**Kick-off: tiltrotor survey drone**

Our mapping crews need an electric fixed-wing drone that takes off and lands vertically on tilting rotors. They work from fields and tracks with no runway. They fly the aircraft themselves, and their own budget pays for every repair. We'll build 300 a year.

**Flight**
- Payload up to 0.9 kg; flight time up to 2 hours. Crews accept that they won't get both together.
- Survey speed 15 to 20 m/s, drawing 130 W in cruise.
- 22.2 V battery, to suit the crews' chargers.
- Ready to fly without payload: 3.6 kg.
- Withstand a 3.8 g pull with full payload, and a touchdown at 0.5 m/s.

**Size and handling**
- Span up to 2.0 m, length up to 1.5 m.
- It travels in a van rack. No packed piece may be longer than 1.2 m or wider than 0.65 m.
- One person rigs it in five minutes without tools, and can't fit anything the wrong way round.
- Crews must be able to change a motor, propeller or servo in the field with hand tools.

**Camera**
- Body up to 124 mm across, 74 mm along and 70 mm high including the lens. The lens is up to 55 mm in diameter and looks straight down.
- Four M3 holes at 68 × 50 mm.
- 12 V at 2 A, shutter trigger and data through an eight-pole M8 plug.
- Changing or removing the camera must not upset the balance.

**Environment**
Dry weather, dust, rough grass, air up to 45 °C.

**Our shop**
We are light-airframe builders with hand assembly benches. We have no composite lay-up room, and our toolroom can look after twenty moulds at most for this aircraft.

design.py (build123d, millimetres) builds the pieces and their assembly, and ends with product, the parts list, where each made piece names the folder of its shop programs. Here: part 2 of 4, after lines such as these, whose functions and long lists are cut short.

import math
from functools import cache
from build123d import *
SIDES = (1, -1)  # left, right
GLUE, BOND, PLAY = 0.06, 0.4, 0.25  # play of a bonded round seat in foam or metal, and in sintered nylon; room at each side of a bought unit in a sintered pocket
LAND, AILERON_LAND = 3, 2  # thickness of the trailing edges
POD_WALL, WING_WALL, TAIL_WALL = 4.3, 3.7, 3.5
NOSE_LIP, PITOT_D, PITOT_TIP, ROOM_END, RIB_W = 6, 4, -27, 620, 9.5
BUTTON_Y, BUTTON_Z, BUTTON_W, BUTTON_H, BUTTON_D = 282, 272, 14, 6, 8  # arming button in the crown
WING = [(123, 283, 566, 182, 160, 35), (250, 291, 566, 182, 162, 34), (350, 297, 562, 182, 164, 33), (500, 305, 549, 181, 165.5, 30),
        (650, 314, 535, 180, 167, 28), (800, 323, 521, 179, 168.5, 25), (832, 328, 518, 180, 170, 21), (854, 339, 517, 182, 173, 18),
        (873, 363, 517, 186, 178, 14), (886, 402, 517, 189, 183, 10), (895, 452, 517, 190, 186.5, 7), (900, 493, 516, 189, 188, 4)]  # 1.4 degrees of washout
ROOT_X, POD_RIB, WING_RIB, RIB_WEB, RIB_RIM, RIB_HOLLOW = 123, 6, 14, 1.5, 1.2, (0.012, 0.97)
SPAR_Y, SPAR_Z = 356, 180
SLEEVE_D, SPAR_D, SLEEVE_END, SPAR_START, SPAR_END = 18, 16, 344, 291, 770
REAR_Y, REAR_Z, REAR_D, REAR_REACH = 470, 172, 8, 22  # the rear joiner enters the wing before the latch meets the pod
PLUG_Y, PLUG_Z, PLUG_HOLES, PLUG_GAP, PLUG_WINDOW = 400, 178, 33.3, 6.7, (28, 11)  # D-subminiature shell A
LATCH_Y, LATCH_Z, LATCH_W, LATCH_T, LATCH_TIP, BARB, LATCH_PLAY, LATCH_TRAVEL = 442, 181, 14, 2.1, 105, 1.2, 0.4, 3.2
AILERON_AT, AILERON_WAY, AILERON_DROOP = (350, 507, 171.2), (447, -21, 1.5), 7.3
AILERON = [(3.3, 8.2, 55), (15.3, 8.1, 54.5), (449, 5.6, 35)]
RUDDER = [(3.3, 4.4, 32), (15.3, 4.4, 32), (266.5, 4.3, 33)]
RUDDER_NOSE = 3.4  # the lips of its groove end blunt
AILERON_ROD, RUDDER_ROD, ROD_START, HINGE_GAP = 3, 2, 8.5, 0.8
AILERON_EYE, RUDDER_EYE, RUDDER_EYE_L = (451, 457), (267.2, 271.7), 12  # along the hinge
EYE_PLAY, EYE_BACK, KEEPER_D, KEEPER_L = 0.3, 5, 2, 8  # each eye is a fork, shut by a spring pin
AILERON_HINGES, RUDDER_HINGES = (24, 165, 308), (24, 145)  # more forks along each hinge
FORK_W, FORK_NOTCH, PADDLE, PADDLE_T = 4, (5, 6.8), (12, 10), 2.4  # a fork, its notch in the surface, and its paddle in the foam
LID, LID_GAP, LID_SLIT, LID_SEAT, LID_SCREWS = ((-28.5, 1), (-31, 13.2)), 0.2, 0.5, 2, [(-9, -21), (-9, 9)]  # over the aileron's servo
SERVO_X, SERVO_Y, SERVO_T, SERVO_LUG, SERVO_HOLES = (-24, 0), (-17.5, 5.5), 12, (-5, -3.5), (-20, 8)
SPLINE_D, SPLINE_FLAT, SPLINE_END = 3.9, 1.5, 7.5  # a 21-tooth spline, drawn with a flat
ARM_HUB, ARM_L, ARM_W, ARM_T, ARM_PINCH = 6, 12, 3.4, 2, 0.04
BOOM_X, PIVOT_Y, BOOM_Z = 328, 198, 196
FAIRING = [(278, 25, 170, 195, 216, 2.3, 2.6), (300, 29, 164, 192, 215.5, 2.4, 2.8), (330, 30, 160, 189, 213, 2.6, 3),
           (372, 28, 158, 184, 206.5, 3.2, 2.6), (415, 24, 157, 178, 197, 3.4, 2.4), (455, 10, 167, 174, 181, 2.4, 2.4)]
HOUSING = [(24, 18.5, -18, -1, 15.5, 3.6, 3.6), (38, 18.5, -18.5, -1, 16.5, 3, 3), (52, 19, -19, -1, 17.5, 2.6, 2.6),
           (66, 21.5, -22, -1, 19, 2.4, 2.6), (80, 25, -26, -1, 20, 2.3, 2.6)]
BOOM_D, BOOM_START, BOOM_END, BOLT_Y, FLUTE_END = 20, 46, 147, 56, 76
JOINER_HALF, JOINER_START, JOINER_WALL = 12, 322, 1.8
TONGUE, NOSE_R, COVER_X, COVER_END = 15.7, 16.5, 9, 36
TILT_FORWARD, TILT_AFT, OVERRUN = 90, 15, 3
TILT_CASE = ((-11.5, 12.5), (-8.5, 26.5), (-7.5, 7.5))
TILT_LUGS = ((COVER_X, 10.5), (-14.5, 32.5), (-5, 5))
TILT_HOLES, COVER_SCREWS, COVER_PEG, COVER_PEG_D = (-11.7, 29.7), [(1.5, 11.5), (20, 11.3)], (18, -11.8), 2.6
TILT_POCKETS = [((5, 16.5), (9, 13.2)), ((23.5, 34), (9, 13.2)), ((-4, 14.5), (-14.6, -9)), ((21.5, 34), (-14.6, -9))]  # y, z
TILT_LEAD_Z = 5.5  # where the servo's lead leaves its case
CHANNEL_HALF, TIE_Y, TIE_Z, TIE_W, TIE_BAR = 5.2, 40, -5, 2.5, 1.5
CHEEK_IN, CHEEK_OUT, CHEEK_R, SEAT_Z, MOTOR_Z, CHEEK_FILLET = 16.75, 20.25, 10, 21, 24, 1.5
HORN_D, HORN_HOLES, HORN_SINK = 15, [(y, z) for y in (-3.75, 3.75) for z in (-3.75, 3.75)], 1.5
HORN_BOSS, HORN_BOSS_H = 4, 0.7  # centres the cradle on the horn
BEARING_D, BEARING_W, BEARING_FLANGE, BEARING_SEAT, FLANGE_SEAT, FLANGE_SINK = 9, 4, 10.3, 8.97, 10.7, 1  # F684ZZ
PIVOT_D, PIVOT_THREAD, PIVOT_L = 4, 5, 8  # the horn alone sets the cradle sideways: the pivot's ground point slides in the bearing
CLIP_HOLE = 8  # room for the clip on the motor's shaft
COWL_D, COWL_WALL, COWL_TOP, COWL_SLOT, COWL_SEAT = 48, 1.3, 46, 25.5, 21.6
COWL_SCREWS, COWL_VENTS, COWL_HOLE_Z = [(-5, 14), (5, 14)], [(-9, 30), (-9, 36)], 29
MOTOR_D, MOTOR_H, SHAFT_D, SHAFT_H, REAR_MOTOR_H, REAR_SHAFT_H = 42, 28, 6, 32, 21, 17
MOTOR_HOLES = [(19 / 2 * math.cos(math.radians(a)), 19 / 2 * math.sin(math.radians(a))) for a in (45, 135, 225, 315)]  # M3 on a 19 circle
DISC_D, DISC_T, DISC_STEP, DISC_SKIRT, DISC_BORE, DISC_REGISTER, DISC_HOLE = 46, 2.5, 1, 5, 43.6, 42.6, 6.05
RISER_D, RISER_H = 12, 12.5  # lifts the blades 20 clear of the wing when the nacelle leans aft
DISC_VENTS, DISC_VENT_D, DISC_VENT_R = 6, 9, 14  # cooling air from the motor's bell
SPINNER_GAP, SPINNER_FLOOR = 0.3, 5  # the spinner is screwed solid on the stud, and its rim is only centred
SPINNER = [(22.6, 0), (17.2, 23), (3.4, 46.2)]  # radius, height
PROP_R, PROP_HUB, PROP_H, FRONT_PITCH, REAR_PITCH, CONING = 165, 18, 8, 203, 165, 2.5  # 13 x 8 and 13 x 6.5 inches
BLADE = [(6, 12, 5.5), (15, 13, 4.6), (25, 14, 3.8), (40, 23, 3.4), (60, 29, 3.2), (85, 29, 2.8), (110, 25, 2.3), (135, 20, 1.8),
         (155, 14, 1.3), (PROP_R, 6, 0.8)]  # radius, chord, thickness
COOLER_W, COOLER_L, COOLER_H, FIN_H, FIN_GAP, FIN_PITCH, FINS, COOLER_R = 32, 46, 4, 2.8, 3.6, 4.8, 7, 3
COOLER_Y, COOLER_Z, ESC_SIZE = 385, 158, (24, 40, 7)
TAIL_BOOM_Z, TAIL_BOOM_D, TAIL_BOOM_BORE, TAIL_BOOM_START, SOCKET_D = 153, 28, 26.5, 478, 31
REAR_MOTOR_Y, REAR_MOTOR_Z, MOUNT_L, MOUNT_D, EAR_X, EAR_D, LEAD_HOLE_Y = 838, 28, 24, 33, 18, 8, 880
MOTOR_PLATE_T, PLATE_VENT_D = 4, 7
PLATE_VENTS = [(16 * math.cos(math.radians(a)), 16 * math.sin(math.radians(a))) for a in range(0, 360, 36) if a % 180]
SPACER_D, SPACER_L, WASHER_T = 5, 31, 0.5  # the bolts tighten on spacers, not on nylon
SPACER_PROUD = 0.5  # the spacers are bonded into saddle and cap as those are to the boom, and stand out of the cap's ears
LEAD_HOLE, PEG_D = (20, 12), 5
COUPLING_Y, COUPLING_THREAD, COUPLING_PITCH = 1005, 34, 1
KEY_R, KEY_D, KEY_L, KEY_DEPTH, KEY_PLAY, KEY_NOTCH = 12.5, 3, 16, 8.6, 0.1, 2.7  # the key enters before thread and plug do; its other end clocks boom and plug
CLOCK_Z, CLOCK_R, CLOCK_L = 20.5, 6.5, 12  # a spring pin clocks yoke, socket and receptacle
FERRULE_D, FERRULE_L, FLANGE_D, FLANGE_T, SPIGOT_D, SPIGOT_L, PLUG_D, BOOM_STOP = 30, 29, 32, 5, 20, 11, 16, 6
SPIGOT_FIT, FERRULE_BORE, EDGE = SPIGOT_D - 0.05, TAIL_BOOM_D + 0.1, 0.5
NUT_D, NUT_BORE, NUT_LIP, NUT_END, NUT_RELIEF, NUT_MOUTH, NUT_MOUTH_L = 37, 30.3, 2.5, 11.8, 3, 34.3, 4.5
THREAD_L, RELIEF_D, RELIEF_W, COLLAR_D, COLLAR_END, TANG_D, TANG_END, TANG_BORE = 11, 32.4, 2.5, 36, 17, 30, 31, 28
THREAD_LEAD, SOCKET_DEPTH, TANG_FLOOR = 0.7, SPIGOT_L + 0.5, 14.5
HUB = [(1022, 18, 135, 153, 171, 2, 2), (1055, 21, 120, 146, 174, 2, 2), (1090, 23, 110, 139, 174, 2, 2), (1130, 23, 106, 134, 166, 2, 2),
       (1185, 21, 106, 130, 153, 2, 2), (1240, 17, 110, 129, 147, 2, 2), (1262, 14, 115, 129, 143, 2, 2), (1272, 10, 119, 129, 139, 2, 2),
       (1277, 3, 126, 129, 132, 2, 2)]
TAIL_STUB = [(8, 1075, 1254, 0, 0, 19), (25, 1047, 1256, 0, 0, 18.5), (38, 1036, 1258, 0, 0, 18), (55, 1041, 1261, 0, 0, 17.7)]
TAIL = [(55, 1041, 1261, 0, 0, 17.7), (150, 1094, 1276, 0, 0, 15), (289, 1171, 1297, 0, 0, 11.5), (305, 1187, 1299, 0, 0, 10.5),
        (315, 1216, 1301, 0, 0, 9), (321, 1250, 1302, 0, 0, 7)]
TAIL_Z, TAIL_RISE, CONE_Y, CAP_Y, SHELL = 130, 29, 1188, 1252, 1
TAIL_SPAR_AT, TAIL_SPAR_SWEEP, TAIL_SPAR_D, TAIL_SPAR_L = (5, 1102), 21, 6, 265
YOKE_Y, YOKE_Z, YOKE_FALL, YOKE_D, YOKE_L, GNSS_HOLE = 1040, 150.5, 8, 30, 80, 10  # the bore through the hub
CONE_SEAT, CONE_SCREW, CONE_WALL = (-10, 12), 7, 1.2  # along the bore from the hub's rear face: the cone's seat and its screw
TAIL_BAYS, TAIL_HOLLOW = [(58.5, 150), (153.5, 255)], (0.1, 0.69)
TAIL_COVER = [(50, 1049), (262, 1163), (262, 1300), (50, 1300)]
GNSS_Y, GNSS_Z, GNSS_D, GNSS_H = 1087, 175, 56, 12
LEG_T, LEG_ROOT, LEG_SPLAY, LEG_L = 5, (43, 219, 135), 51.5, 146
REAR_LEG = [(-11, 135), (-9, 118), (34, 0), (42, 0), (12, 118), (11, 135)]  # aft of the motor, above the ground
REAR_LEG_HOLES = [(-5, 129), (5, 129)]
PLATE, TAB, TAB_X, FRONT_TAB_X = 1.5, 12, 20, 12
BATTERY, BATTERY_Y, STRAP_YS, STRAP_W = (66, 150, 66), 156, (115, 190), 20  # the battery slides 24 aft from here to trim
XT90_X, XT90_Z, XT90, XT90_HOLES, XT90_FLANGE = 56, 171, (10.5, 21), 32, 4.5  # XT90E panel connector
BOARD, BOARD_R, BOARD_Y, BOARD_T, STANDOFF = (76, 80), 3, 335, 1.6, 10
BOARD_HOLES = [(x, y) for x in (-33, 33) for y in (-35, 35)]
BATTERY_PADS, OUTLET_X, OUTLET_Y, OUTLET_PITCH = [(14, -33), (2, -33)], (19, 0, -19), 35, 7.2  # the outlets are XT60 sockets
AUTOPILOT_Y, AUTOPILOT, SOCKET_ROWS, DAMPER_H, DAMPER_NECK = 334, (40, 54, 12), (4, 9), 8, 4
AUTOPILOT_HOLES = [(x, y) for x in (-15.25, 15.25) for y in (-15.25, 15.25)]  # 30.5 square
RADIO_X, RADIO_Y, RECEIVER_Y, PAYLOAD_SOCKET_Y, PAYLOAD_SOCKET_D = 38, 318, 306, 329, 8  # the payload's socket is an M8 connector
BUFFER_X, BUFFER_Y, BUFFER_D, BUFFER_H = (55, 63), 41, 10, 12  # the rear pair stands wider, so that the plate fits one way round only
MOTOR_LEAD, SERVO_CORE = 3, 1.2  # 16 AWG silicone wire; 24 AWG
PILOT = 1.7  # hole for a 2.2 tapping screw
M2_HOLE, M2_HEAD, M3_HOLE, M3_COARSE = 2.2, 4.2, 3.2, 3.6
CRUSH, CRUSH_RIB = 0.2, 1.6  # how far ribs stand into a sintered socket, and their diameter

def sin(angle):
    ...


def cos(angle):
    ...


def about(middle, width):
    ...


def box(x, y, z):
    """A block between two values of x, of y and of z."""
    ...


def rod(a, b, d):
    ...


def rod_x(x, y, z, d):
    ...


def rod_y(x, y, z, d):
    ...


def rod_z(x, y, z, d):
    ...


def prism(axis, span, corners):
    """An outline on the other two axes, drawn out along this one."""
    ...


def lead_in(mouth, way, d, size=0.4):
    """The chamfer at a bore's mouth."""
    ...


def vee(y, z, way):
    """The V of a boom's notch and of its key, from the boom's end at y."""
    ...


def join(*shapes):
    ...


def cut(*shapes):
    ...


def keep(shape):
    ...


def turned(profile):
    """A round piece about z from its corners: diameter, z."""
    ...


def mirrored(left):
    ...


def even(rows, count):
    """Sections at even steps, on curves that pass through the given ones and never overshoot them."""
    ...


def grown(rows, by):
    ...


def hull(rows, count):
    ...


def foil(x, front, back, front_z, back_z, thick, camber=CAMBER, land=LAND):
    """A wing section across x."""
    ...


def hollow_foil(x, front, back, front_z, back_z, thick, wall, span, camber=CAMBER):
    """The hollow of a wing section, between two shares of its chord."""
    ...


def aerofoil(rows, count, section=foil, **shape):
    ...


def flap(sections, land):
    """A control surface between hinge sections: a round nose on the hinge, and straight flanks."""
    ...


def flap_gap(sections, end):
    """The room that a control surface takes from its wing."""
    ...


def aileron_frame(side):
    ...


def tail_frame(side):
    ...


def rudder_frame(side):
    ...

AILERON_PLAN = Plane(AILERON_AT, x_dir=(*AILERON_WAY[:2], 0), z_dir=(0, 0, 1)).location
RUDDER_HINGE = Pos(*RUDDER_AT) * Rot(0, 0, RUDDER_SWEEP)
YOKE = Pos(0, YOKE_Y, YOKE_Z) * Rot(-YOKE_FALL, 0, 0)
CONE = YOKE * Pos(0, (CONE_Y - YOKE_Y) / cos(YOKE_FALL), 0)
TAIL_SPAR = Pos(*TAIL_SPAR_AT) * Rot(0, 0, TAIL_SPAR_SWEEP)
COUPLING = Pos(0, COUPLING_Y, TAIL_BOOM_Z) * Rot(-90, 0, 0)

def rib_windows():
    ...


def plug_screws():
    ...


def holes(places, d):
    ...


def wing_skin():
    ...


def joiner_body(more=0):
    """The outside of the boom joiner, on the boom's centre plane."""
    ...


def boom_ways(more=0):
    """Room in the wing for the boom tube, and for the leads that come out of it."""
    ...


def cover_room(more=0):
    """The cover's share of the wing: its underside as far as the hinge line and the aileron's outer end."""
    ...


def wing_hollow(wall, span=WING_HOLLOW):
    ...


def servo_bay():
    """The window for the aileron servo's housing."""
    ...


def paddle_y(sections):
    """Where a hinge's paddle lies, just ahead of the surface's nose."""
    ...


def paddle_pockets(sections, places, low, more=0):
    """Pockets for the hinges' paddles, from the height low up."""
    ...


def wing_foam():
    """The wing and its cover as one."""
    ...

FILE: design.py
@cache
def make_left_wing():
    with BuildPart() as wing:
        add(wing_foam())
        cut(cover_room())
        cut(*boom_ways())
        cut(box((AILERON_EYE[0] - 1, AILERON_EYE[1]), (-18, EYE_BACK + AILERON_ROD + 1.5), (-40, 40)).moved(AILERON_PLAN))
        cut(*(pocket.moved(aileron_frame(1)) for pocket in paddle_pockets(AILERON, AILERON_HINGES, -9)))
    return wing.part


def make_right_wing():
    return mirrored(make_left_wing())


@cache
def make_left_wing_cover():
    with BuildPart() as cover:
        add(wing_foam())
        keep(cover_room())
        # a tongue that closes the slot under the boom tube
        join(box(about(BOOM_X, BOOM_D), (FAIRING[0][0], JOINER_START), (SPAR_Z - 1, BOOM_Z - 6)) - rod_y(BOOM_X, (200, 400), BOOM_Z, BOOM_D + GLUE))
        with BuildSketch(Plane.XY.offset(150)):
            with Locations((BOOM_X, COOLER_Y)):
                RectangleRounded(COOLER_W, COOLER_L, COOLER_R)
        extrude(amount=40, mode=Mode.SUBTRACT)
    return cover.part


def make_right_wing_cover():
    return mirrored(make_left_wing_cover())


@cache
def make_left_wing_rib():
    outer = ROOT_X + WING_RIB
    web, seat, through = outer - RIB_WEB, ROOT_X - POD_RIB + RIB_WEB + PLUG_GAP + 2, (ROOT_X - 1, outer + 1)
    catch, top = ROOT_X - POD_RIB - LATCH_PLAY, LATCH_Z + LATCH_T
    with BuildPart() as rib:
        add(wing_skin())
        keep(box((0, outer), (0, 700), (0, 400)))
        cut(Solid.extrude(Face(hollow_foil(ROOT_X - 1, *WING[0][1:], RIB_RIM, RIB_HOLLOW)), (web - ROOT_X + 1, 0, 0)), *rib_windows())  # inside a rim
        join(rod_x((ROOT_X, web), SPAR_Y, SPAR_Z, SLEEVE_D + 4), rod_x((ROOT_X, web), REAR_Y, REAR_Z, REAR_D + 5.5),
             *(rod_x((seat, web), y, PLUG_Z, 5.5) for y in plug_screws()))
        # the latch: a sprung arm whose barb snaps up behind the pod's rib
        join(prism("y", about(LATCH_Y, LATCH_W), [(web, LATCH_Z), (web, top), (catch, top), (catch, top + BARB), (catch - 2, top + BARB),
                                                  (catch - 6, top), (LATCH_TIP + 2, top), (LATCH_TIP, top - 1), (LATCH_TIP, LATCH_Z)]))
        with BuildSketch(Plane.YZ.offset(ROOT_X)):  # a slot for the rear joiner, so that the spacing of the joiners may stray
            with Locations((REAR_Y, REAR_Z)):
                SlotCenterToCenter(1, REAR_D + BOND)
        extrude(amount=WING_RIB, mode=Mode.SUBTRACT)
        cut(rod_x(through, SPAR_Y, SPAR_Z, SLEEVE_D + BOND),
            box(through, about(PLUG_Y, PLUG_WINDOW[0]), about(PLUG_Z, PLUG_WINDOW[1])), *(rod_x(through, y, PLUG_Z, PILOT) for y in plug_screws()))
        cut(lead_in((ROOT_X, REAR_Y, REAR_Z), (1, 0, 0), REAR_D + BOND, 1.6))
    return rib.part


def make_right_wing_rib():
    return mirrored(make_left_wing_rib())


def make_boom_joiner():
    end = PIVOT_Y + BOOM_END
    with BuildPart() as joiner:
        join(*joiner_body())
        cut(rod_x((-20, 20), SPAR_Y, SPAR_Z, SLEEVE_D + BOND), rod_y(0, (300, end), BOOM_Z, BOOM_D + BOND))
        join(vee(end, about(BOOM_Z - BOOM_D / 2, 3), -1))
        cut(box((-7, 7), (end - 1, 380), (SPAR_Z + SLEEVE_D / 2 + JOINER_WALL + 0.1, BOOM_Z + 7)))  # way for the leads
        cut(*(rod_x((s * 5, s * 20), y, SPAR_Z + 3.6, 4.5) for s in SIDES for y in (327, 333, 339)))
        cut(lead_in((0, JOINER_START, BOOM_Z), (0, 1, 0), BOOM_D + BOND), *(lead_in((s * JOINER_HALF, SPAR_Y, SPAR_Z), (-s, 0, 0), SLEEVE_D + BOND) for s in SIDES))
    return joiner.part


def make_cooling_plate():
    with BuildPart() as plate:
        with BuildSketch():
            RectangleRounded(COOLER_W, COOLER_L, COOLER_R)
        extrude(amount=COOLER_H)
        with BuildSketch():
            with GridLocations(FIN_PITCH, 0, FINS - 1, 1):
                Rectangle(FIN_GAP, COOLER_L + 2)
        extrude(amount=FIN_H, mode=Mode.SUBTRACT)
    return plate.part


def servo_pocket(height):
    """Room for a surface servo's case and lugs."""
    return [box((SERVO_X[0] - 2 * PLAY, 1), (SERVO_Y[0] - PLAY, SERVO_Y[1] + PLAY), about(0, height)),
            box((SERVO_LUG[0], 1), (SERVO_HOLES[0] - 2.4 - PLAY, SERVO_HOLES[1] + 2.4 + PLAY), about(0, 8 + 2 * PLAY))]


def servo_block():
    """What stays solid round a surface servo's lugs."""
    return box((SERVO_LUG[0] - 7.5, 1), (SERVO_HOLES[0] - 4.5, SERVO_HOLES[1] + 4.5), (-20, 20))


@cache
def servo_shell():
    """The aileron servo's housing and its lid as one: the lugs drop into slots, and the lid clamps the case."""
    frame = aileron_frame(1)
    case, lugs = servo_pocket(SERVO_T)
    with BuildPart() as hollow:
        add(wing_hollow(SHELL, (0.6, 0.84)))
        keep(box((-60, -SHELL - 1), (-60, 40), (-30, 30)).moved(AILERON_PLAN))
        cut(servo_block().moved(frame))
    with BuildPart() as shell:
        add(wing_skin())
        keep(servo_bay())
        cut(hollow.part)
        cut(case.moved(frame), (lugs & box((-9, SERVO_LUG[1] + BOND), (-40, 40), (-9, 9))).moved(frame))
    return shell.part


def lid_room(gap, z):
    return box(*((low - gap, high + gap) for low, high in LID), (z, 30)).moved(aileron_frame(1))


@cache
def make_left_servo_housing():
    with BuildPart() as housing:
        add(servo_shell())
        cut(lid_room(LID_GAP, -LID_SLIT / 2))
        cut(*(rod_z(x, y, (LID_SEAT - 7.5, 0), PILOT).moved(aileron_frame(1)) for x, y in LID_SCREWS))
    return housing.part


@cache
def make_left_servo_lid():
    with BuildPart() as lid:
        add(servo_shell())
        keep(lid_room(0, LID_SLIT / 2))
        cut(*(rod_z(x, y, (z, 20), d).moved(aileron_frame(1)) for x, y in LID_SCREWS for z, d in ((0, 2.4), (LID_SEAT, 4.6))))
    return lid.part


def make_right_servo_lid():
    return mirrored(make_left_servo_lid())


def make_right_servo_housing():
    return mirrored(make_left_servo_housing())


def hinge_rod(d, end):
    return rod_x((ROD_START, end - 0.5), 0, 0, d)


def control_surface(sections, rod_d, land, hinges):
    """The hinge rod is glued into a groove in its nose, and crosses a notch at each fork."""
    with BuildPart() as surface:
        add(flap(sections[1:], land))
        cut(rod_x((0, 500), 0, 0, rod_d + GLUE), box((0, 500), (-20, 0), about(0, rod_d + GLUE)))
        cut(*(box(about(s, FORK_NOTCH[0]), (-20, FORK_NOTCH[1]), (-20, 20)) for s in hinges))
    return surface.part


def horn(sections, rod_d, land):
    """The root of a control surface, glued to its hinge rod; its ribbed slot pushes on to the servo's arm from behind."""
    (_, r, chord), (end, _, _) = sections[:2]
    deep, pocket = (0, SPLINE_END + BOND), (ARM_L + 2, chord - 16)
    with BuildPart() as piece:
        add(flap(sections[:2], land))
        cut(rod_x(deep, 0, 0, ARM_HUB + BOND), box(deep, (-20, 0), about(0, ARM_HUB + BOND)), box(deep, (0, ARM_L + PLAY), about(0, ARM_W + 2 * CRUSH)))
        join(*(rod_y(SPLINE_END - ARM_T / 2, (ARM_HUB / 2 + 0.5, ARM_L + PLAY), side * (ARM_W - ARM_PINCH + CRUSH_RIB) / 2, CRUSH_RIB) for side in SIDES))
        cut(rod_x((0, end), 0, 0, rod_d + BOND))
        if pocket[1] - pocket[0] > 5:
            cut(prism("x", (0, end - 1.5), [(pocket[0], 3.1 - r), (pocket[1], -1.6), (pocket[1], 1.6), (pocket[0], r - 3.1)]))
    return piece.part


def keeper_place(span, rod_d):
    return Pos(sum(span) / 2, (rod_d + EYE_PLAY + KEEPER_D) / 2, 0)


def fork_ways(span, rod_d):
    """An eye's slot for its rod, open aft, and the hole of the pin that shuts it."""
    wide = rod_d + EYE_PLAY
    return [rod_x(span, 0, 0, wide), box(span, (0, 20), about(0, wide)), rod_z(0, 0, (-10, 10), KEEPER_D).moved(keeper_place(span, rod_d))]


def hinge_fork(sections, rod_d):
    """A fork on a paddle that is glued into the foam."""
    span, (front, back) = about(0, FORK_W), paddle_y(sections)
    with BuildPart() as fork:
        add(prism("x", span, [(back, -PADDLE_T / 2), (-2, -KEEPER_L / 2), (EYE_BACK, -KEEPER_L / 2), (EYE_BACK, KEEPER_L / 2), (-2, KEEPER_L / 2), (back, PADDLE_T / 2)]))
        fillet(fork.edges().filter_by(Axis.X).group_by(Axis.Y)[-1], 1.2)
        join(box(about(0, PADDLE[0]), (front, back), about(0, PADDLE_T)))
        cut(*fork_ways(span, rod_d))
    return fork.part


def make_aileron():
    return control_surface(AILERON, AILERON_ROD, AILERON_LAND, AILERON_HINGES)


def make_aileron_hinge():
    return hinge_fork(AILERON, AILERON_ROD)


def make_aileron_horn():
    return horn(AILERON, AILERON_ROD, AILERON_LAND)


def make_aileron_eye():
    lean = sin(AILERON_DROOP)
    with BuildPart() as eye:
        add(prism("x", AILERON_EYE, [(-18.2 + 7 * lean, -7), (EYE_BACK, -4.6), (EYE_BACK, 4.6), (-18.2 - 7 * lean, 7)]))
        cut(*fork_ways(AILERON_EYE, AILERON_ROD))
    return eye.part


# ---------------------------------------------------------------- tilt units

def stop_corner(y, angle):
    """Where a lower corner of the cradle's seat lies at this tilt."""
    return y * cos(angle) - SEAT_Z * sin(angle), y * sin(angle) + SEAT_Z * cos(angle)


@cache
def tilt_shell():
    chin, pad = stop_corner(-CHEEK_R, TILT_FORWARD + OVERRUN)[1] - 0.2, stop_corner(CHEEK_R, -TILT_AFT - OVERRUN)[1]
    with BuildPart() as shell:
        with BuildSketch(Plane.YZ):
            Circle(NOSE_R)
            Polygon((0, -NOSE_R), (26, -NOSE_R), (26, 14.8), (0, 14.8), align=None)
        extrude(amount=TONGUE, both=True)
        fillet(shell.edges().group_by(Axis.X)[0] + shell.edges().group_by(Axis.X)[-1], 2.5)
        add(hull(HOUSING, 8))
        for side in SIDES:  # hard stops: a chin ahead, a pad behind
            join(prism("x", (side * 9.5, side * TONGUE), [(-23, chin), (-23, chin - 3), (-11, -17.5), (-2, -17.5), (2, -NOSE_R), (2, chin)]),
                 box((side * 9.5, side * 13), (13, 19), (13, pad)))
        cut(box(*[(a - PLAY, b + PLAY) for a, b in TILT_CASE]), box(TILT_LUGS[0], *[(a - PLAY, b + PLAY) for a, b in TILT_LUGS[1:]]))
    return shell.part


def tilt_cover_room():
    return box((COVER_X, 30), (-30, COVER_END), (-30, 30))


def flute(more=0):
    """The scallop that runs aft from the boom bolt's recess."""
    start, end = Vector(-20.6, BOLT_Y, 0), Vector(-24.6, FLUTE_END, 0)
    return Solid.make_cone(3.3 + more, 1.2 + more, (end - start).length, Plane(start, z_dir=end - start))


@cache
def make_tilt_housing():
    end, bar = HOUSING[-1][0], (TIE_Z + MOTOR_LEAD / 2, TIE_Z + MOTOR_LEAD / 2 + TIE_BAR)
    with BuildPart() as hollow:  # inside the rear, less the tube's socket and what holds it
        add(hull(grown(HOUSING[1:], -1.3) + grown([(end + 2, *HOUSING[-1][1:])], -0.7), 8))
        cut(rod_y(0, (BOOM_START - 2, end), 0, BOOM_D + 3.6), rod_x((-30, 30), BOLT_Y, 0, 10), box((-30, 30), (BOOM_START - 2, BOOM_START), (-30, 30)),
            box((-0.8, 0.8), (BOOM_START, end), (-30, 30)))
        cut(flute(1.2))
    with BuildPart() as housing:
        add(tilt_shell())
        cut(tilt_cover_room(), hollow.part)
        cut(rod_y(0, (BOOM_START, end + 1), 0, BOOM_D + 2 * CRUSH), rod_y(0, (40, end), 0, BOOM_D - 3))
        rib_r = (BOOM_D + CRUSH_RIB) / 2  # six ribs centre the tube
        join(*(rod_y(rib_r * cos(a), (BOOM_START, end - 2), rib_r * sin(a), CRUSH_RIB) for a in range(30, 390, 60)))
        # the motor leads' channel, open below, and a notch through which the servo goes in with its lead on
        cut(prism("x", (-CHANNEL_HALF, CHANNEL_HALF), [(-20, 9), (-14.5, 6), (-14.5, -4), (-9.5, -8.8), (23, -8.8), (23, 5), (42, 5), (42, -24), (-20, -24)]),
            box((-9, 7), (26, 42), (-9, 7.5)), box((0, COVER_X), (26, 29), (TILT_LEAD_Z - 2.2, 7.5)))
        join(box(about(0, 3 * MOTOR_LEAD), (TIE_Y - 2.5, BOOM_START), bar), box((-9, 9), (BOOM_START - 2, BOOM_START), bar))  # a tongue for the leads' tie
        join(box((3, COVER_X), (TILT_CASE[1][1] + PLAY, TILT_LUGS[1][1] + PLAY), about(0, 5)))  # a boss for the servo's rear screw
        cut(*(box((2 - TONGUE, COVER_X), y, z) for y, z in TILT_POCKETS), box((-16, -8), (28, 39), (-7.5, 7.5)))
        cut(rod_x((-30, 30), BOLT_Y, 0, M3_HOLE), rod_x((-30, -13), BOLT_Y, 0, 6.2), Solid.extrude(Face(Wire.make_polygon(
            [(12.5, BOLT_Y + 3.3 * cos(a), 3.3 * sin(a)) for a in range(0, 360, 60)])), (20, 0, 0)))
        cut(flute())
        cut(rod_x((-TONGUE, 0), 0, 0, BEARING_SEAT), rod_x((-TONGUE, FLANGE_SINK - TONGUE), 0, 0, FLANGE_SEAT), lead_in((FLANGE_SINK - TONGUE, 0, 0), (1, 0, 0), BEARING_SEAT, 0.3))
        cut(*(rod_x((2, COVER_X), y, z, PILOT) for y, z in COVER_SCREWS + [(y, 0) for y in TILT_HOLES]), rod_x((COVER_X - 2.5, COVER_X), *COVER_PEG, COVER_PEG_D + BOND))
    return housing.part


@cache
def make_tilt_cover():
    with BuildPart() as cover:
        add(tilt_shell())
        keep(tilt_cover_room())
        cut(rod_x((0, 30), 0, 0, HORN_D + 1), *(rod_x((0, 12.6), y, 0, 4.6) for y in TILT_HOLES))
        cut(*(rod_x((0, 30), y, z, 2.4) for y, z in COVER_SCREWS), *(rod_x((COVER_X + 2, 30), y, z, 4.6) for y, z in COVER_SCREWS))
        cut(*(box((COVER_X, TONGUE - 2.2), y, z) for y, z in TILT_POCKETS))
        join(rod_x((COVER_X - 2, COVER_X), *COVER_PEG, COVER_PEG_D))
    return cover.part


def make_cradle():
    """Carries the motor; one cheek is screwed to the servo's horn, the other holds the pivot."""
    with BuildPart() as cradle:
        with BuildSketch(Plane.YZ):
            Circle(CHEEK_R)
            Rectangle(2 * CHEEK_R, MOTOR_Z, align=(Align.CENTER, Align.MIN))
        extrude(amount=CHEEK_OUT, both=True)
        with BuildSketch(Plane.XZ):
            with Locations((0, SEAT_Z)):
                RectangleRounded(2 * CHEEK_IN, 50, CHEEK_FILLET, align=(Align.CENTER, Align.MAX))
        extrude(amount=CHEEK_R, both=True, mode=Mode.SUBTRACT)
        with Locations(*[(x, y, MOTOR_Z) for x, y in MOTOR_HOLES]):
            Hole(M3_HOLE / 2, depth=MOTOR_Z - SEAT_Z)
        cut(rod_z(0, 0, (SEAT_Z, MOTOR_Z), CLIP_HOLE))
        cut(rod_x((-CHEEK_OUT, 0), 0, 0, PIVOT_THREAD), rod_x((0, CHEEK_OUT), 0, 0, HORN_BOSS))  # M5, and the horn's boss
        cut(*(rod_x((0, CHEEK_OUT), y, z, M2_HOLE) for y, z in HORN_HOLES), *(rod_x((CHEEK_OUT - HORN_SINK, CHEEK_OUT), y, z, M2_HEAD) for y, z in HORN_HOLES))
        cut(*(rod_x((-CHEEK_OUT, CHEEK_OUT), y, z, 2) for y, z in COWL_SCREWS))  # M2
    return cradle.part


@cache
def make_left_cowl():
    with BuildPart() as cowl:
        add(turned([(COWL_D, -18), (COWL_D, COWL_TOP - 6), (COWL_D - 1, COWL_TOP), (COWL_D - 1 - 2 * COWL_WALL, COWL_TOP),
                    (COWL_D - 2 * COWL_WALL, COWL_TOP - 6), (COWL_D - 2 * COWL_WALL, -18)]))
        join(box((CHEEK_OUT, 22), (-8, 8), (10.5, 17.5)), box((21, 23), (-5, 5), (10.5, 17.5)))
        keep(prism("x", (0, 30), [(-25, COWL_TOP), (-25, 2), (-15, -5), (3, -17), (9, -17.5), (13, -14), (17.5, 0), (25, 0), (25, COWL_TOP)]))
        cut(box((-1, CHEEK_IN + 0.2), (-30, 30), (-30, COWL_SLOT)))
        cut(*(rod_x((0, 30), y, z, 2.3) for y, z in COWL_SCREWS), *(rod_x((COWL_SEAT, 30), y, z, 4.2) for y, z in COWL_SCREWS),
            *(rod_x((0, 30), y, z, 3.6) for y, z in COWL_VENTS), rod((0, 0, COWL_HOLE_Z), (20, -20, COWL_HOLE_Z), 2.5))
    return cowl.part


def make_right_cowl():
    return mirrored(make_left_cowl())


def make_lead_guard():
    """A hood over the motor leads where they leave the motor's base."""
    with BuildPart() as guard:
        with BuildSketch(Plane.XZ):
            with Locations((0, 15)):
                Ellipse(8.8, 13)
                Ellipse(7.4, 11.6, mode=Mode.SUBTRACT)
            split(bisect_by=Plane.YZ)
        revolve(axis=Axis.Z)
        add(box((-8, 8), (0, 7), (SEAT_Z, MOTOR_Z - 0.2)))
        cut(box((-10, 10), (-10, 10), (MOTOR_Z - 0.2, 40)), box((-10, 10), (-10, 10), (0, 6.5)), box((-10, 10), (4, 10), (0, SEAT_Z)), box((-10, 10), (7, 10), (0, 40)),
            box((-4.8, 4.8), (-3, 4), (SEAT_Z - 1, 40)), box((-4.8, 4.8), (-4.6, 4), (0, 8.5)), rod_x((-10, 10), 17, 0, 2 * NOSE_R + 2))
    return guard.part


def make_spinner_plate():
    with BuildPart() as plate:
        add(turned([(DISC_HOLE, 0), (DISC_BORE, 0), (DISC_BORE, -DISC_SKIRT), (DISC_D, -DISC_SKIRT), (DISC_D, DISC_STEP), (DISC_REGISTER, DISC_STEP),
                    (DISC_REGISTER, DISC_T), (RISER_D, DISC_T), (RISER_D, DISC_T + RISER_H), (DISC_HOLE, DISC_T + RISER_H)]))
        with PolarLocations(DISC_VENT_R, DISC_VENTS):
            Hole(DISC_VENT_D / 2)
    return plate.part

def make_spinner():
    post = SHAFT_H - DISC_STEP - SPINNER_GAP
    (r0, h0), middle, (r2, h2) = SPINNER
    with BuildPart() as spinner:
        with BuildSketch(Plane.XZ):
            with BuildLine():
                flank = ThreePointArc(*SPINNER)
                Polyline((r2, h2), (3, h2), (3, post + SPINNER_FLOOR), (1.7, post + SPINNER_FLOOR), (1.7, post), (4.2, post), (4.2, h2 - 3.5))
                ThreePointArc((4.2, h2 - 3.5), (middle[0] - 1.25, middle[1]), (DISC_REGISTER / 2 + 0.1, 1.5))
                Polyline((DISC_REGISTER / 2 + 0.1, 1.5), (DISC_REGISTER / 2 + 0.1, h0), (r0, h0))
            make_face()
            with Locations(flank @ 0.1):  # a groove round the skirt
                Circle(0.4, mode=Mode.SUBTRACT)
        revolve(axis=Axis.Z)
        with BuildSketch(Plane.XZ):  # slots for the blades, which also let the cooling air out
            RectangleRounded(16, 2 * (RISER_H + PROP_H + 3.5), 3)
        extrude(amount=30, both=True, mode=Mode.SUBTRACT)
    return spinner.part


# ---------------------------------------------------------------- rear drive and tail

def make_rear_saddle():
    """Bonded on the boom under the rear motor's plate; its origin is on the boom's axis."""
    top = REAR_MOTOR_Z - MOTOR_PLATE_T
    with BuildPart() as saddle:
        with BuildSketch(Plane.XY.offset(9)):
            RectangleRounded(MOUNT_D, MOUNT_L, 3)
        with BuildSketch(Plane.XY.offset(top)):
            RectangleRounded(MOTOR_D - 2, MOTOR_D - 2, MOTOR_D / 2 - 3)
        loft()
        with BuildSketch():
            RectangleRounded(MOUNT_D, MOUNT_L, 3)
        extrude(amount=9)
        join(*(rod_z(side * EAR_X, 0, (0, 9), EAR_D) for side in SIDES))
        cut(rod_y(0, (-30, 30), 0, TAIL_BOOM_D + BOND), rod_z(0, 0, (0, top), 26), *(rod_z(side * EAR_X, 0, (0, top), SPACER_D + BOND) for side in SIDES))
        cut(*(box((side * EAR_X, side * 30), about(0, SPACER_D + BOND), (9, top)) for side in SIDES))  # a flute for each spacer
    return saddle.part


def make_rear_motor_plate():
    """Takes the motor's screws and its heat."""
    with BuildPart() as plate:
        with BuildSketch():
            Circle(MOTOR_D / 2)
            holes([(0, 0)], CLIP_HOLE)
            holes(MOTOR_HOLES, M3_HOLE)
            holes([(side * EAR_X, 0) for side in SIDES], 3)  # M3
            holes(PLATE_VENTS, PLATE_VENT_D)
        extrude(amount=MOTOR_PLATE_T)
    return plate.part


def make_rear_cap():
    """The lower half of the mount, with the fork that holds the rear leg."""
    ear = REAR_MOTOR_Z - MOTOR_PLATE_T - SPACER_L + SPACER_PROUD
    with BuildPart() as cap:
        add(rod_y(0, about(0, MOUNT_L), 0, MOUNT_D))
        keep(box((-30, 30), (-30, 30), (-30, 0)))
        with BuildSketch(Plane.YZ):
            with Locations((0, -21)):
                RectangleRounded(MOUNT_L - 2, 16, 4)
        extrude(amount=LEG_T / 2 + 2.5, both=True)
        join(*(rod_z(side * EAR_X, 0, (ear, 0), EAR_D) for side in SIDES))
        cut(rod_y(0, (-30, 30), 0, TAIL_BOOM_D + BOND), box(about(0, LEG_T + BOND), (-30, 30), (-40, REAR_LEG[0][1] - TAIL_BOOM_Z)))
        join(rod_z(0, 0, (-TAIL_BOOM_D / 2 - 1, 2 - TAIL_BOOM_D / 2), PEG_D))  # sets the motor upright
        cut(*(rod_z(side * EAR_X, 0, (-20, 0), SPACER_D + BOND) for side in SIDES), *(rod_z(side * EAR_X, 0, (-20, ear), EAR_D - 0.6) for side in SIDES),
            *(rod_x((-9, 9), y, z - TAIL_BOOM_Z, M3_COARSE) for y, z in REAR_LEG_HOLES))
    return cap.part


def clock_hole(d):
    """The hole of the pin that clocks the tail, about the coupling's axis."""
    return rod_y(0, (-CLOCK_R, -30), CLOCK_Z, d)


def make_boom_ferrule():
    with BuildPart() as ferrule:
        add(turned([(PLUG_D, SPIGOT_L), (SPIGOT_FIT - 2 * EDGE, SPIGOT_L), (SPIGOT_FIT, SPIGOT_L - EDGE), (SPIGOT_FIT, 0), (FLANGE_D, 0),
                    (FLANGE_D, -FLANGE_T), (FERRULE_D, -FLANGE_T), (FERRULE_D, -FERRULE_L), (FERRULE_BORE + EDGE, -FERRULE_L),
                    (FERRULE_BORE, EDGE / 2 - FERRULE_L), (FERRULE_BORE, -BOOM_STOP), (PLUG_D, -BOOM_STOP)]))
        cut(rod_z(0, -KEY_R, (-BOOM_STOP, 0), KEY_D))
    return ferrule.part


def make_tail_socket():
    """Its outside thread is M34 x 1."""
    with BuildPart() as socket:
        add(turned([(SPIGOT_D + 2 * EDGE, 0), (COUPLING_THREAD - 2 * THREAD_LEAD, 0), (COUPLING_THREAD, THREAD_LEAD), (COUPLING_THREAD, THREAD_L),
                    (RELIEF_D, THREAD_L), (RELIEF_D, THREAD_L + RELIEF_W), (COLLAR_D, THREAD_L + RELIEF_W), (COLLAR_D, COLLAR_END), (TANG_D, COLLAR_END),
                    (TANG_D, TANG_END - EDGE), (TANG_D - 2 * EDGE, TANG_END), (TANG_BORE, TANG_END), (TANG_BORE, TANG_FLOOR), (PLUG_D, TANG_FLOOR),
                    (PLUG_D, SOCKET_DEPTH), (SPIGOT_D, SOCKET_DEPTH), (SPIGOT_D, EDGE)]))
        bore = KEY_D + KEY_PLAY
        cut(turned([(0, 0), (KEY_D + 1, 0), (bore, 0.45), (bore, KEY_DEPTH), (0, KEY_DEPTH + 0.3 * bore)]).moved(Pos(0, -KEY_R)), clock_hole(KEEPER_D))
    return socket.part


def make_union_nut():
    """Knurled; its inside thread is M34 x 1."""
    start = -FLANGE_T - NUT_LIP
    return turned([(NUT_BORE, start), (NUT_D - 2 * EDGE, start), (NUT_D, start + EDGE), (NUT_D, NUT_END - EDGE), (NUT_D - 2 * EDGE, NUT_END),
                   (NUT_MOUTH, NUT_END), (NUT_MOUTH, NUT_END - NUT_MOUTH_L), (COUPLING_THREAD, NUT_END - NUT_MOUTH_L), (COUPLING_THREAD, -FLANGE_T), (NUT_BORE, -FLANGE_T)])


@cache
def hub_hull():
    return hull(HUB, 26)


def hub_bore(d, along):
    return rod_y(0, along, 0, d).moved(YOKE)


def spar_holes(play):
    return [rod_x((0, 70), 0, 0, TAIL_SPAR_D + play).moved(tail_frame(side) * TAIL_SPAR) for side in SIDES]


def yoke_room():
    return box(about(0, 2 * HUB[1][1]), (1000, YOKE_Y), (0, 400))


def gnss_hole():
    return rod_z(0, GNSS_Y - YOKE_Y - 4, (0, 50), GNSS_HOLE).moved(YOKE)


@cache
def hub_moulding():
    """The tail hub before its spar holes are drilled."""
    with BuildPart() as hub:
        add(hub_hull())
        join(*(aerofoil(TAIL_STUB, 6, camber=0).moved(tail_frame(side)) for side in SIDES))
        join(rod_z(0, GNSS_Y, (GNSS_Z - 14, GNSS_Z), 26))
        keep(box((-80, 80), (0, CONE_Y), (0, 400)))
        cut(yoke_room(), hub_bore(YOKE_D + GLUE, (-20, 170)), gnss_hole())
    return hub.part


def make_tail_hub():
    with BuildPart() as hub:
        add(hub_moulding())
        cut(*spar_holes(GLUE))
    return hub.part


def make_tail_yoke():
    """The hub's nose, and inside the hub a tube that ties the coupling to both tail spars."""
    seat = COUPLING_Y + TANG_END + 0.5
    with BuildPart() as yoke:
        add(hub_hull())
        keep(yoke_room())
        join(hub_bore(YOKE_D, (-3, YOKE_L)))
        cut(hub_bore(YOKE_D - 2 * SHELL, (-8, YOKE_L + 1)), rod_y(0, (1000, seat), TAIL_BOOM_Z, TANG_D + BOND))
        cut(*(rod_x((-20, 20), y, 0, 15).moved(YOKE) for y in (18, 38)))
        join(*(rod_x((-5, 30), 0, 0, TAIL_SPAR_D + 3.5).moved(tail_frame(side) * TAIL_SPAR) & hub_bore(YOKE_D - 1, (0, YOKE_L)) for side in SIDES))
        cut(*spar_holes(BOND), gnss_hole(), lead_in((0, HUB[0][0], TAIL_BOOM_Z), (0, 1, 0), TANG_D + BOND), clock_hole(KEEPER_D + 0.1).moved(COUPLING))
    return yoke.part


def make_cone_seat():
    """A ring, glued in the hub's bore, to which the tail cone is screwed."""
    top = YOKE_D / 2
    with BuildPart() as seat:
        join(rod_y(0, CONE_SEAT, 0, YOKE_D))
        cut(rod_y(0, CONE_SEAT, 0, YOKE_D - 2 * SHELL))
        join(rod_z(0, CONE_SCREW, (top - 5.5, top - 0.5), 5))
        cut(rod_z(0, CONE_SCREW, (0, top), PILOT))
    return seat.part


@cache
def make_tail_cone():
    """The hub's rear end, with the housings of both ruddervator servos; one screw frees it, and it comes off with them."""
    half, bore = SERVO_T / 2 + 1.4, YOKE_D + BOND
    with BuildPart() as housing:
        add(prism("x", (6, TAIL[0][0]), [(CONE_Y, -half + 0.6), (CONE_Y + 16, -half), (1239, -half), (1257, -1), (1257, 1), (1239, half), (CONE_Y + 16, half), (CONE_Y, half - 0.6)]))
        keep(box((-80, 0), (-80, 80), (-20, 20)).moved(RUDDER_HINGE))
    with BuildPart() as hollow:
        low = half - SHELL
        add(prism("x", (6, TAIL[0][0] - SHELL), [(CONE_Y + SHELL, 0.6 - low), (CONE_Y + 16, -low), (1238.5, -low), (1253, -1),
                                                 (1253, 1), (1238.5, low), (CONE_Y + 16, low), (CONE_Y + SHELL, low - 0.6)]))
        keep(box((-80, -SHELL), (-80, 80), (-20, 20)).moved(RUDDER_HINGE))
        cut(servo_block().moved(RUDDER_HINGE))
    with BuildPart() as cone:
        add(hub_hull())
        keep(box((-80, 80), (CONE_Y, 1300), (0, 400)))
        cut(box((-30, 30), about(CAP_Y, 0.8), (100, 160)) - hull(grown(HUB[4:-1], -0.4), 8))
        join(*(housing.part.moved(tail_frame(side)) for side in SIDES))
        cut(hull(grown(HUB[3:-2], -SHELL), 12) & box((-80, 80), (CONE_Y + SHELL, 1300), (0, 400)))
        for side in SIDES:
            cut(hollow.part.moved(tail_frame(side)), *(shape.moved(rudder_frame(side)) for shape in servo_pocket(SERVO_T + 2 * PLAY)),
                *(rod_x((SERVO_LUG[0] - 7, 0), y, 0, PILOT).moved(rudder_frame(side)) for y in SERVO_HOLES))
        # a sleeve for the seat, and a well for the screw
        inside = hull(grown(HUB[3:-2], -SHELL / 2), 12) & box((-80, 80), (CONE_Y + SHELL / 2, 1300), (0, 400))
        join(*(shape.moved(CONE) & inside for shape in (rod_y(0, (-5, CONE_SEAT[1]), 0, bore + 2 * CONE_WALL), rod_z(0, CONE_SCREW, (0, 40), 7))))
        cut(rod_y(0, (-5, CONE_SEAT[1] + 1), 0, bore).moved(CONE),
            *(rod_z(0, CONE_SCREW, (z, 40), d).moved(CONE) for z, d in ((0, 2.4), (bore / 2 + CONE_WALL, 4.6))))
    return cone.part


def tail_hollow(wall, span=TAIL_HOLLOW):
    rows = even(TAIL, 26)
    return aerofoil([row for row in rows if row[0] < TAIL_BAYS[-1][1] + 15], 8, hollow_foil, wall=wall, span=span, camber=0)


@cache
def tail_foam():
    """A tail panel and its cover as one."""
    with BuildPart() as bays:
        join(*(box(u, (1000, 1300), (-20, 20)) for u in TAIL_BAYS))
        keep(tail_hollow(TAIL_WALL))
        cut(box((0, 300), about(0, TAIL_SPAR_D + 6), (-20, 20)).moved(TAIL_SPAR))
    with BuildPart() as foam:
        add(aerofoil(TAIL, 26, camber=0))
        cut(bays.part)
        cut(flap_gap(RUDDER, 300).moved(RUDDER_HINGE), box((RUDDER_EYE[0], 300), (-RUDDER_EYE_L, 0), (-20, 20)).moved(RUDDER_HINGE),
            rod_x((0, TAIL_SPAR_L), 0, 0, TAIL_SPAR_D + GLUE).moved(TAIL_SPAR))
        cut(*(pocket.moved(RUDDER_HINGE) for pocket in paddle_pockets(RUDDER, RUDDER_HINGES, -PADDLE_T / 2)))
    return foam.part


def make_tail_panel():
    with BuildPart() as panel:
        add(tail_foam())
        cut(prism("z", (-20, 0), TAIL_COVER))
    return panel.part


def make_tail_cover():
    with BuildPart() as cover:
        add(tail_foam())
        keep(prism("z", (-20, 0), TAIL_COVER))
    return cover.part


def make_ruddervator():
    with BuildPart() as surface:
        add(control_surface(RUDDER, RUDDER_ROD, LAND, RUDDER_HINGES))
        cut(box((0, 500), (-20, -RUDDER_NOSE), (-20, 20)))
    return surface.part


def make_ruddervator_hinge():
    return hinge_fork(RUDDER, RUDDER_ROD)


def make_ruddervator_horn():
    return horn(RUDDER, RUDDER_ROD, LAND)


def make_ruddervator_eye():
    with BuildPart() as eye:
        add(box(RUDDER_EYE, (-RUDDER_EYE_L, EYE_BACK), about(0, KEEPER_L)))
        fillet(eye.edges().filter_by(Axis.X).group_by(Axis.Y)[-1], 1.2)
        cut(*fork_ways(RUDDER_EYE, RUDDER_ROD))
    return eye.part


def make_power_board():
    with BuildPart() as board:
        with BuildSketch():
            RectangleRounded(*BOARD, BOARD_R)
            holes(BOARD_HOLES, M3_HOLE)
            holes(BATTERY_PADS, 3.75)
            holes([(x + side * OUTLET_PITCH / 2, OUTLET_Y) for x in OUTLET_X for side in SIDES], 4.5)
        extrude(amount=BOARD_T)
    return board.part


# ---------------------------------------------------------------- bought pieces

def tube(d, bore, length):
    return turned([(bore, 0), (d, 0), (d, length), (bore, length)])


def make_front_boom():
    with BuildPart() as boom:
        add(tube(BOOM_D, BOOM_D - 2, BOOM_END - BOOM_START))
        cut(rod_x((-20, 20), 0, BOLT_Y - BOOM_START, M3_HOLE), vee(BOOM_END - BOOM_START, (-20, 0), -1).moved(Rot(90, 0, 0)))
    return boom.part


def lead_hole(more=0):
    """The slot for the rear motor's leads in the top of the tail boom."""
    with BuildPart() as slot:
        with BuildSketch(Plane.XZ):
            with Locations((0, LEAD_HOLE_Y - TAIL_BOOM_START)):
                SlotOverall(*(size + 2 * more for size in LEAD_HOLE), rotation=90)
        extrude(amount=20)
    return slot.part


@cache
def make_tail_boom():
    length = COUPLING_Y - BOOM_STOP - TAIL_BOOM_START
    with BuildPart() as boom:
        add(tube(TAIL_BOOM_D, TAIL_BOOM_BORE, length))
        cut(lead_hole(), rod_y(0, (0, 20), REAR_MOTOR_Y - TAIL_BOOM_START, PEG_D + 0.2))
        cut(vee(0, (0, 20), 1).moved(Rot(90, 0, 0)), box(about(0, KEY_NOTCH), (-20, 0), (length + BOOM_STOP - KEY_L / 2 - 0.5, length)))
    return boom.part


def make_grommet():
    with BuildPart() as grommet:
        add(tube(TAIL_BOOM_D + 1.6, TAIL_BOOM_BORE - 1.6, 480))
        keep(lead_hole(1))
        cut(lead_hole(-1), make_tail_boom())
    return grommet.part


def stator(height):
    """The fixed half of an outrunner: foot, bearing tube and wound teeth."""
    with BuildPart() as piece:
        add(turned([(4.05, 0), (38, 0), (38, 2), (30, 5), (14, 5), (14, height - 5), (4.05, height - 5)]))
        with BuildSketch(Plane.XY.offset(7)):
            Circle(9)
            with PolarLocations(12.5, 12):
                RectangleRounded(9.6, 4, 1)
            Circle(5, mode=Mode.SUBTRACT)
        extrude(amount=height - 13)
        cut(*(rod_z(x, y, (0, 4.5), 3) for x, y in MOTOR_HOLES))
    return piece.part


def rotor(height, stud, tapped):
    """Its turning half: bell with magnets, shaft, and M6 propeller stud, tapped for a spinner or not."""
    top = height + stud
    with BuildPart() as piece:
        add(turned([(0, 0.5), (4, 0.5), (4, height - 4.9), (8, height - 4.9), (8, height - 3), (35.6, height - 3), (35.6, 4), (MOTOR_D, 4),
                    (MOTOR_D, height - 3), (MOTOR_D - 6, height), (SHAFT_D, height), (SHAFT_D, top), (0, top)]))
        with BuildSketch(Plane.XY.offset(height - 4)):
            with PolarLocations(13.3, 6):
                SlotOverall(10, 6, rotation=90)
        extrude(amount=5, mode=Mode.SUBTRACT)
        if tapped:
            cut(rod_z(0, 0, (top - 7, top), 3))
    return piece.part


def propeller(pitch, hand):
    """Two blades along y; hand is 1 if it lifts when it turns anticlockwise, seen from above."""
    sections = []
    for r, chord, thick in BLADE:
        angle = min(math.degrees(math.atan(pitch / (2 * math.pi * r))), 0.85 * r)
        place = Pos(0, r, PROP_H / 2 + max(r - 25, 0) * sin(CONING)) * Rot(0, hand * angle, 0) * Rot(0, 0, -hand * 90)
        sections.append(foil(0, -0.42 * chord, 0.58 * chord, 0, 0, thick, camber=0.025, land=0.4).moved(place))
    blade = Solid.make_loft(sections)
    with BuildPart() as prop:
        Cylinder(PROP_HUB / 2, PROP_H, align=(Align.CENTER, Align.CENTER, Align.MIN))
        join(blade, blade.rotate(Axis.Z, 180))
        cut(rod_z(0, 0, (0, PROP_H), SHAFT_D + 0.05))
    return prop.part


def make_tilt_servo():
    with BuildPart() as servo:
        join(box(*TILT_CASE), box(*TILT_LUGS))
        cut(rod_x((6, 13), 0, 0, 5.95), *(rod_x((0, 13), y, 0, 2.4) for y in TILT_HOLES))
    return servo.part


def make_tilt_horn():
    """The tilt servo's 25-tooth output with its aluminium disc."""
    with BuildPart() as output:
        join(rod_x((6.05, 14), 0, 0, 5.9), rod_x((TILT_CASE[0][1] + 0.05, CHEEK_IN), 0, 0, HORN_D), rod_x((CHEEK_IN, CHEEK_IN + HORN_BOSS_H), 0, 0, HORN_BOSS - 0.04))
        cut(*(rod_x((10, CHEEK_IN), y, z, 2) for y, z in HORN_HOLES))
    return output.part


def make_surface_servo():
    with BuildPart() as servo:
        join(box(SERVO_X, SERVO_Y, about(0, SERVO_T)), box(SERVO_LUG, (SERVO_HOLES[0] - 2.4, SERVO_HOLES[1] + 2.4), about(0, 8)), rod_x((0, 3), 0, 0, 7.6))
        cut(rod_x((-3, 3), 0, 0, SPLINE_D + 0.05), *(rod_x(SERVO_LUG, y, 0, 2.4) for y in SERVO_HOLES))
    return servo.part


def make_servo_shaft():
    with BuildPart() as shaft:
        add(rod_x((-2.95, SPLINE_END), 0, 0, SPLINE_D))
        cut(box((3.1, 10), (SPLINE_FLAT, 5), (-5, 5)))
    return shaft.part


def make_servo_arm():
    hub = (AILERON[0][0], SPLINE_END)
    with BuildPart() as arm:
        join(rod_x(hub, 0, 0, ARM_HUB), box((SPLINE_END - ARM_T, SPLINE_END), (0, ARM_L), about(0, ARM_W)))
        cut(rod_x(hub, 0, 0, SPLINE_D - 0.03) & box(hub, (-5, SPLINE_FLAT), (-5, 5)))
    return arm.part


def make_bearing_outer():
    return turned([(6, 0), (BEARING_D, 0), (BEARING_D, 3), (BEARING_FLANGE, 3), (BEARING_FLANGE, 4), (7.9, 4), (7.9, 3.7), (6, 3.7), (6, 2.5), (5.65, 2.5), (5.65, 1.5), (6, 1.5)])


def make_pivot_screw():
    thread_l = CHEEK_OUT - CHEEK_IN
    with BuildPart() as pivot:
        add(turned([(0, -PIVOT_L), (PIVOT_D - 0.6, -PIVOT_L), (PIVOT_D - 0.01, 0.3 - PIVOT_L), (PIVOT_D - 0.01, -thread_l), (PIVOT_THREAD, -thread_l),
                    (PIVOT_THREAD, 0), (8, 0), (8, 1.5), (0, 1.5)]))
        with BuildSketch(Plane.XY.offset(1.5)):
            RegularPolygon(1.25, 6, major_radius=False)
        extrude(amount=-2.5, mode=Mode.SUBTRACT)
    return pivot.part


def wing_plug(male):
    """A 7W2 D-subminiature connector: its flange on z = 0, its shell up, its solder cups down."""
    with BuildPart() as plug:
        with BuildSketch():
            RectangleRounded(12.5, 39.1, 1)
            holes([(0, side * PLUG_HOLES / 2) for side in SIDES], 3.05)  # they let it float on its screws
        extrude(amount=1)
        with BuildSketch():
            RectangleRounded(10, 27, 2)
        extrude(amount=-9)
        with BuildSketch(Plane.XY.offset(1)):
            RectangleRounded(7.9 + male, 24.7 + male, 2.5 + male / 2)
            if male:
                RectangleRounded(7.95, 24.75, 2.5, mode=Mode.SUBTRACT)
        extrude(amount=6)
    return plug.part


def brick(x, y, z, radius=1.0):
    """A cased unit that stands on z = 0."""
    with BuildPart() as unit:
        with BuildSketch():
            RectangleRounded(x, y, radius)
        extrude(amount=z)
    return unit.part


def make_battery():
    with BuildPart() as pack:
        Box(*BATTERY, align=(Align.CENTER, Align.CENTER, Align.MIN))
        fillet(pack.edges().filter_by(Axis.Y), 4)
    return pack.part


def make_strap():
    with BuildPart() as strap:
        with BuildSketch(Plane.XZ):
            for grow, mode in ((1, Mode.ADD), (0, Mode.SUBTRACT)):
                with Locations((0, (BATTERY[2] - PLATE) / 2)):
                    RectangleRounded(BATTERY[0] + 2 * grow, BATTERY[2] + PLATE + 2 * grow, 0.5 + grow, mode=mode)
        extrude(amount=STRAP_W / 2, both=True)
    return strap.part


def make_lead_tie():
    with BuildPart() as tie:
        with BuildSketch(Plane.XZ):
            for grow, mode in ((0.8, Mode.ADD), (0, Mode.SUBTRACT)):
                with Locations((0, TIE_BAR / 2)):
                    RectangleRounded(3 * MOTOR_LEAD + 2 * grow, MOTOR_LEAD + TIE_BAR + 2 * grow, 0.1 + grow, mode=mode)
        extrude(amount=TIE_W / 2, both=True)
    return tie.part


def make_xt90_socket():
    """Its flange lies behind the bulkhead, so that it comes out with the power board."""
    with BuildPart() as socket:
        add(brick(*XT90, 16, 2))
        with BuildSketch(Plane.XY.offset(8 + PLATE)):
            SlotOverall(XT90_HOLES + 10, 14, rotation=90)
            holes([(0, side * XT90_HOLES / 2) for side in SIDES], 3)
        extrude(amount=XT90_FLANGE)
        cut(brick(XT90[0] - 2.4, XT90[1] - 2.4, 8))
    return socket.part


def make_payload_socket():
    """Its flange stands on z = 0; it carries 12 V, ground, the shutter's trigger and feedback, and a serial line."""
    d = PAYLOAD_SOCKET_D
    return turned([(0, -6), (d, -6), (d, 0), (d + 2, 0), (d + 2, 2), (d, 2), (d, 9), (d - 2, 9), (d - 2, 3), (0, 3)])


def make_xt90_plug():
    with BuildPart() as plug:
        join(brick(*XT90, 18, 2).moved(Pos(0, 0, -18)), brick(XT90[0] - 2.37, XT90[1] - 2.37, 8))
    return plug.part


def make_autopilot():
    with BuildPart() as unit:
        with BuildSketch():
            RectangleRounded(*AUTOPILOT[:2], 3)
            holes(AUTOPILOT_HOLES, DAMPER_NECK)
        extrude(amount=PLATE)
        join(brick(24, AUTOPILOT[1], AUTOPILOT[2]), brick(AUTOPILOT[0], 22, AUTOPILOT[2]))
        # two rows of keyed sockets in its front and in each side
        for z in (about(SOCKET_ROWS[0], 4), about(SOCKET_ROWS[1], 4)):
            cut(box(about(0, 20), about(-AUTOPILOT[1] / 2, 4), z), *(box(about(side * AUTOPILOT[0] / 2, 4), about(0, 18), z) for side in SIDES))
    return unit.part


def make_arming_button():
    with BuildPart() as button:
        join(brick(BUTTON_W, BUTTON_W, BUTTON_H), rod_z(0, 0, (BUTTON_H, 2 * BUTTON_H), BUTTON_D))
    return button.part


def make_gnss():
    r = GNSS_D
    return turned([(0, 0), (r - 3, 0), (r, 1.5), (r, GNSS_H - 5), (r - 6, GNSS_H - 1.5), (r - 20, GNSS_H), (0, GNSS_H)])


def make_tail_plug():
    back = -KEY_L / 2
    with BuildPart() as plug:
        add(turned([(0, back), (2 * KEY_R, back), (2 * KEY_R, -BOOM_STOP), (PLUG_D - GLUE, -BOOM_STOP), (PLUG_D - GLUE, SPIGOT_L), (12, SPIGOT_L), (12, 16), (0, 16)]))
        cut(rod_z(0, -KEY_R, (back, 0), KEY_D + KEY_PLAY))
    return plug.part


def make_tail_receptacle():
    with BuildPart() as receptacle:
        add(turned([(12.05, SOCKET_DEPTH), (PLUG_D - GLUE, SOCKET_DEPTH), (PLUG_D - GLUE, TANG_FLOOR), (PLUG_D + 3, TANG_FLOOR), (PLUG_D + 3, 22), (0, 22), (0, 16.5), (12.05, 16.5)]))
        cut(box(about(0, KEEPER_D + KEY_PLAY), (0.3 - CLOCK_R, -20), (CLOCK_Z - KEEPER_D, 22)))
    return receptacle.part


def make_pitot():
    with BuildPart() as probe:
        join(turned([(1.5, 0), (2.5, 0), (PITOT_D, 2), (PITOT_D, 58), (1.5, 58)]), rod((0, 1.5, 50), (0, 6, 56), 1.8))  # total and static pressure
    return probe.part


def make_damper():
    h, neck = DAMPER_H, DAMPER_NECK
    return turned([(2, -PLATE - 1.5), (neck + 0.6, -PLATE - 1.5), (neck + 1.4, -PLATE), (neck, -PLATE), (neck, 0), (6.5, 0), (8, h / 2), (6.5, h), (neck, h),
                   (neck, h + PLATE), (neck + 1.4, h + PLATE), (neck + 0.6, h + PLATE + 1.5), (2, h + PLATE + 1.5)])


def make_buffer():
    """A rubber buffer with an M3 stud below and an M3 thread above."""
    return turned([(0, -5), (3, -5), (3, 0), (BUFFER_D, 0), (BUFFER_D, BUFFER_H), (3, BUFFER_H), (3, BUFFER_H - 5), (0, BUFFER_H - 5)])


def hexagon(flats, height, bore):
    with BuildPart() as piece:
        with BuildSketch():
            RegularPolygon(flats / 2, 6, major_radius=False)
            Circle(bore / 2, mode=Mode.SUBTRACT)
        extrude(amount=height)
    return piece.part


def lock_nut(d, flats, hex_h, height):
    with BuildPart() as nut:
        join(hexagon(flats, hex_h, d), tube(flats - 0.5, d, height))
    return nut.part


def screw(d, length, head, key):
    """head: its corners above the seat; key: across the flats of its socket."""
    top = head[-1][1]
    with BuildPart() as piece:
        add(turned([(0, -length), (0.77 * d, -length), (d, 0.12 * d - length), (d, 0), *head, (0, top)]))
        with BuildSketch(Plane.XY.offset(top)):
            RegularPolygon(key / 2, 6, major_radius=False)
        extrude(amount=-0.55 * top, mode=Mode.SUBTRACT)
    return piece.part


def cap_screw(d, length):
    across, key = {2: (3.8, 1.5), 3: (5.5, 2.5)}[d]
    return screw(d, length, [(across, 0), (across, 0.9 * d), (across - 0.16 * d, d)], key)


def button_screw(d, length):
    return screw(d, length, [(1.9 * d, 0), (1.9 * d, 0.08 * d), (1.72 * d, 0.22 * d), (0.85 * d, 0.55 * d)], {3: 2, 4: 2.5}[d])


def make_tapping_screw():
    with BuildPart() as piece:
        add(turned([(0, -6.5), (0.4, -6.5), (2.2, -4.75), (2.2, 0), (4.2, 0), (4.2, 1.05), (2.8, 1.8), (0, 1.8)]))
        cut(box((-1, 1), (-0.25, 0.25), (0.9, 2)), box((-0.25, 0.25), (-1, 1), (0.9, 2)))
    return piece.part
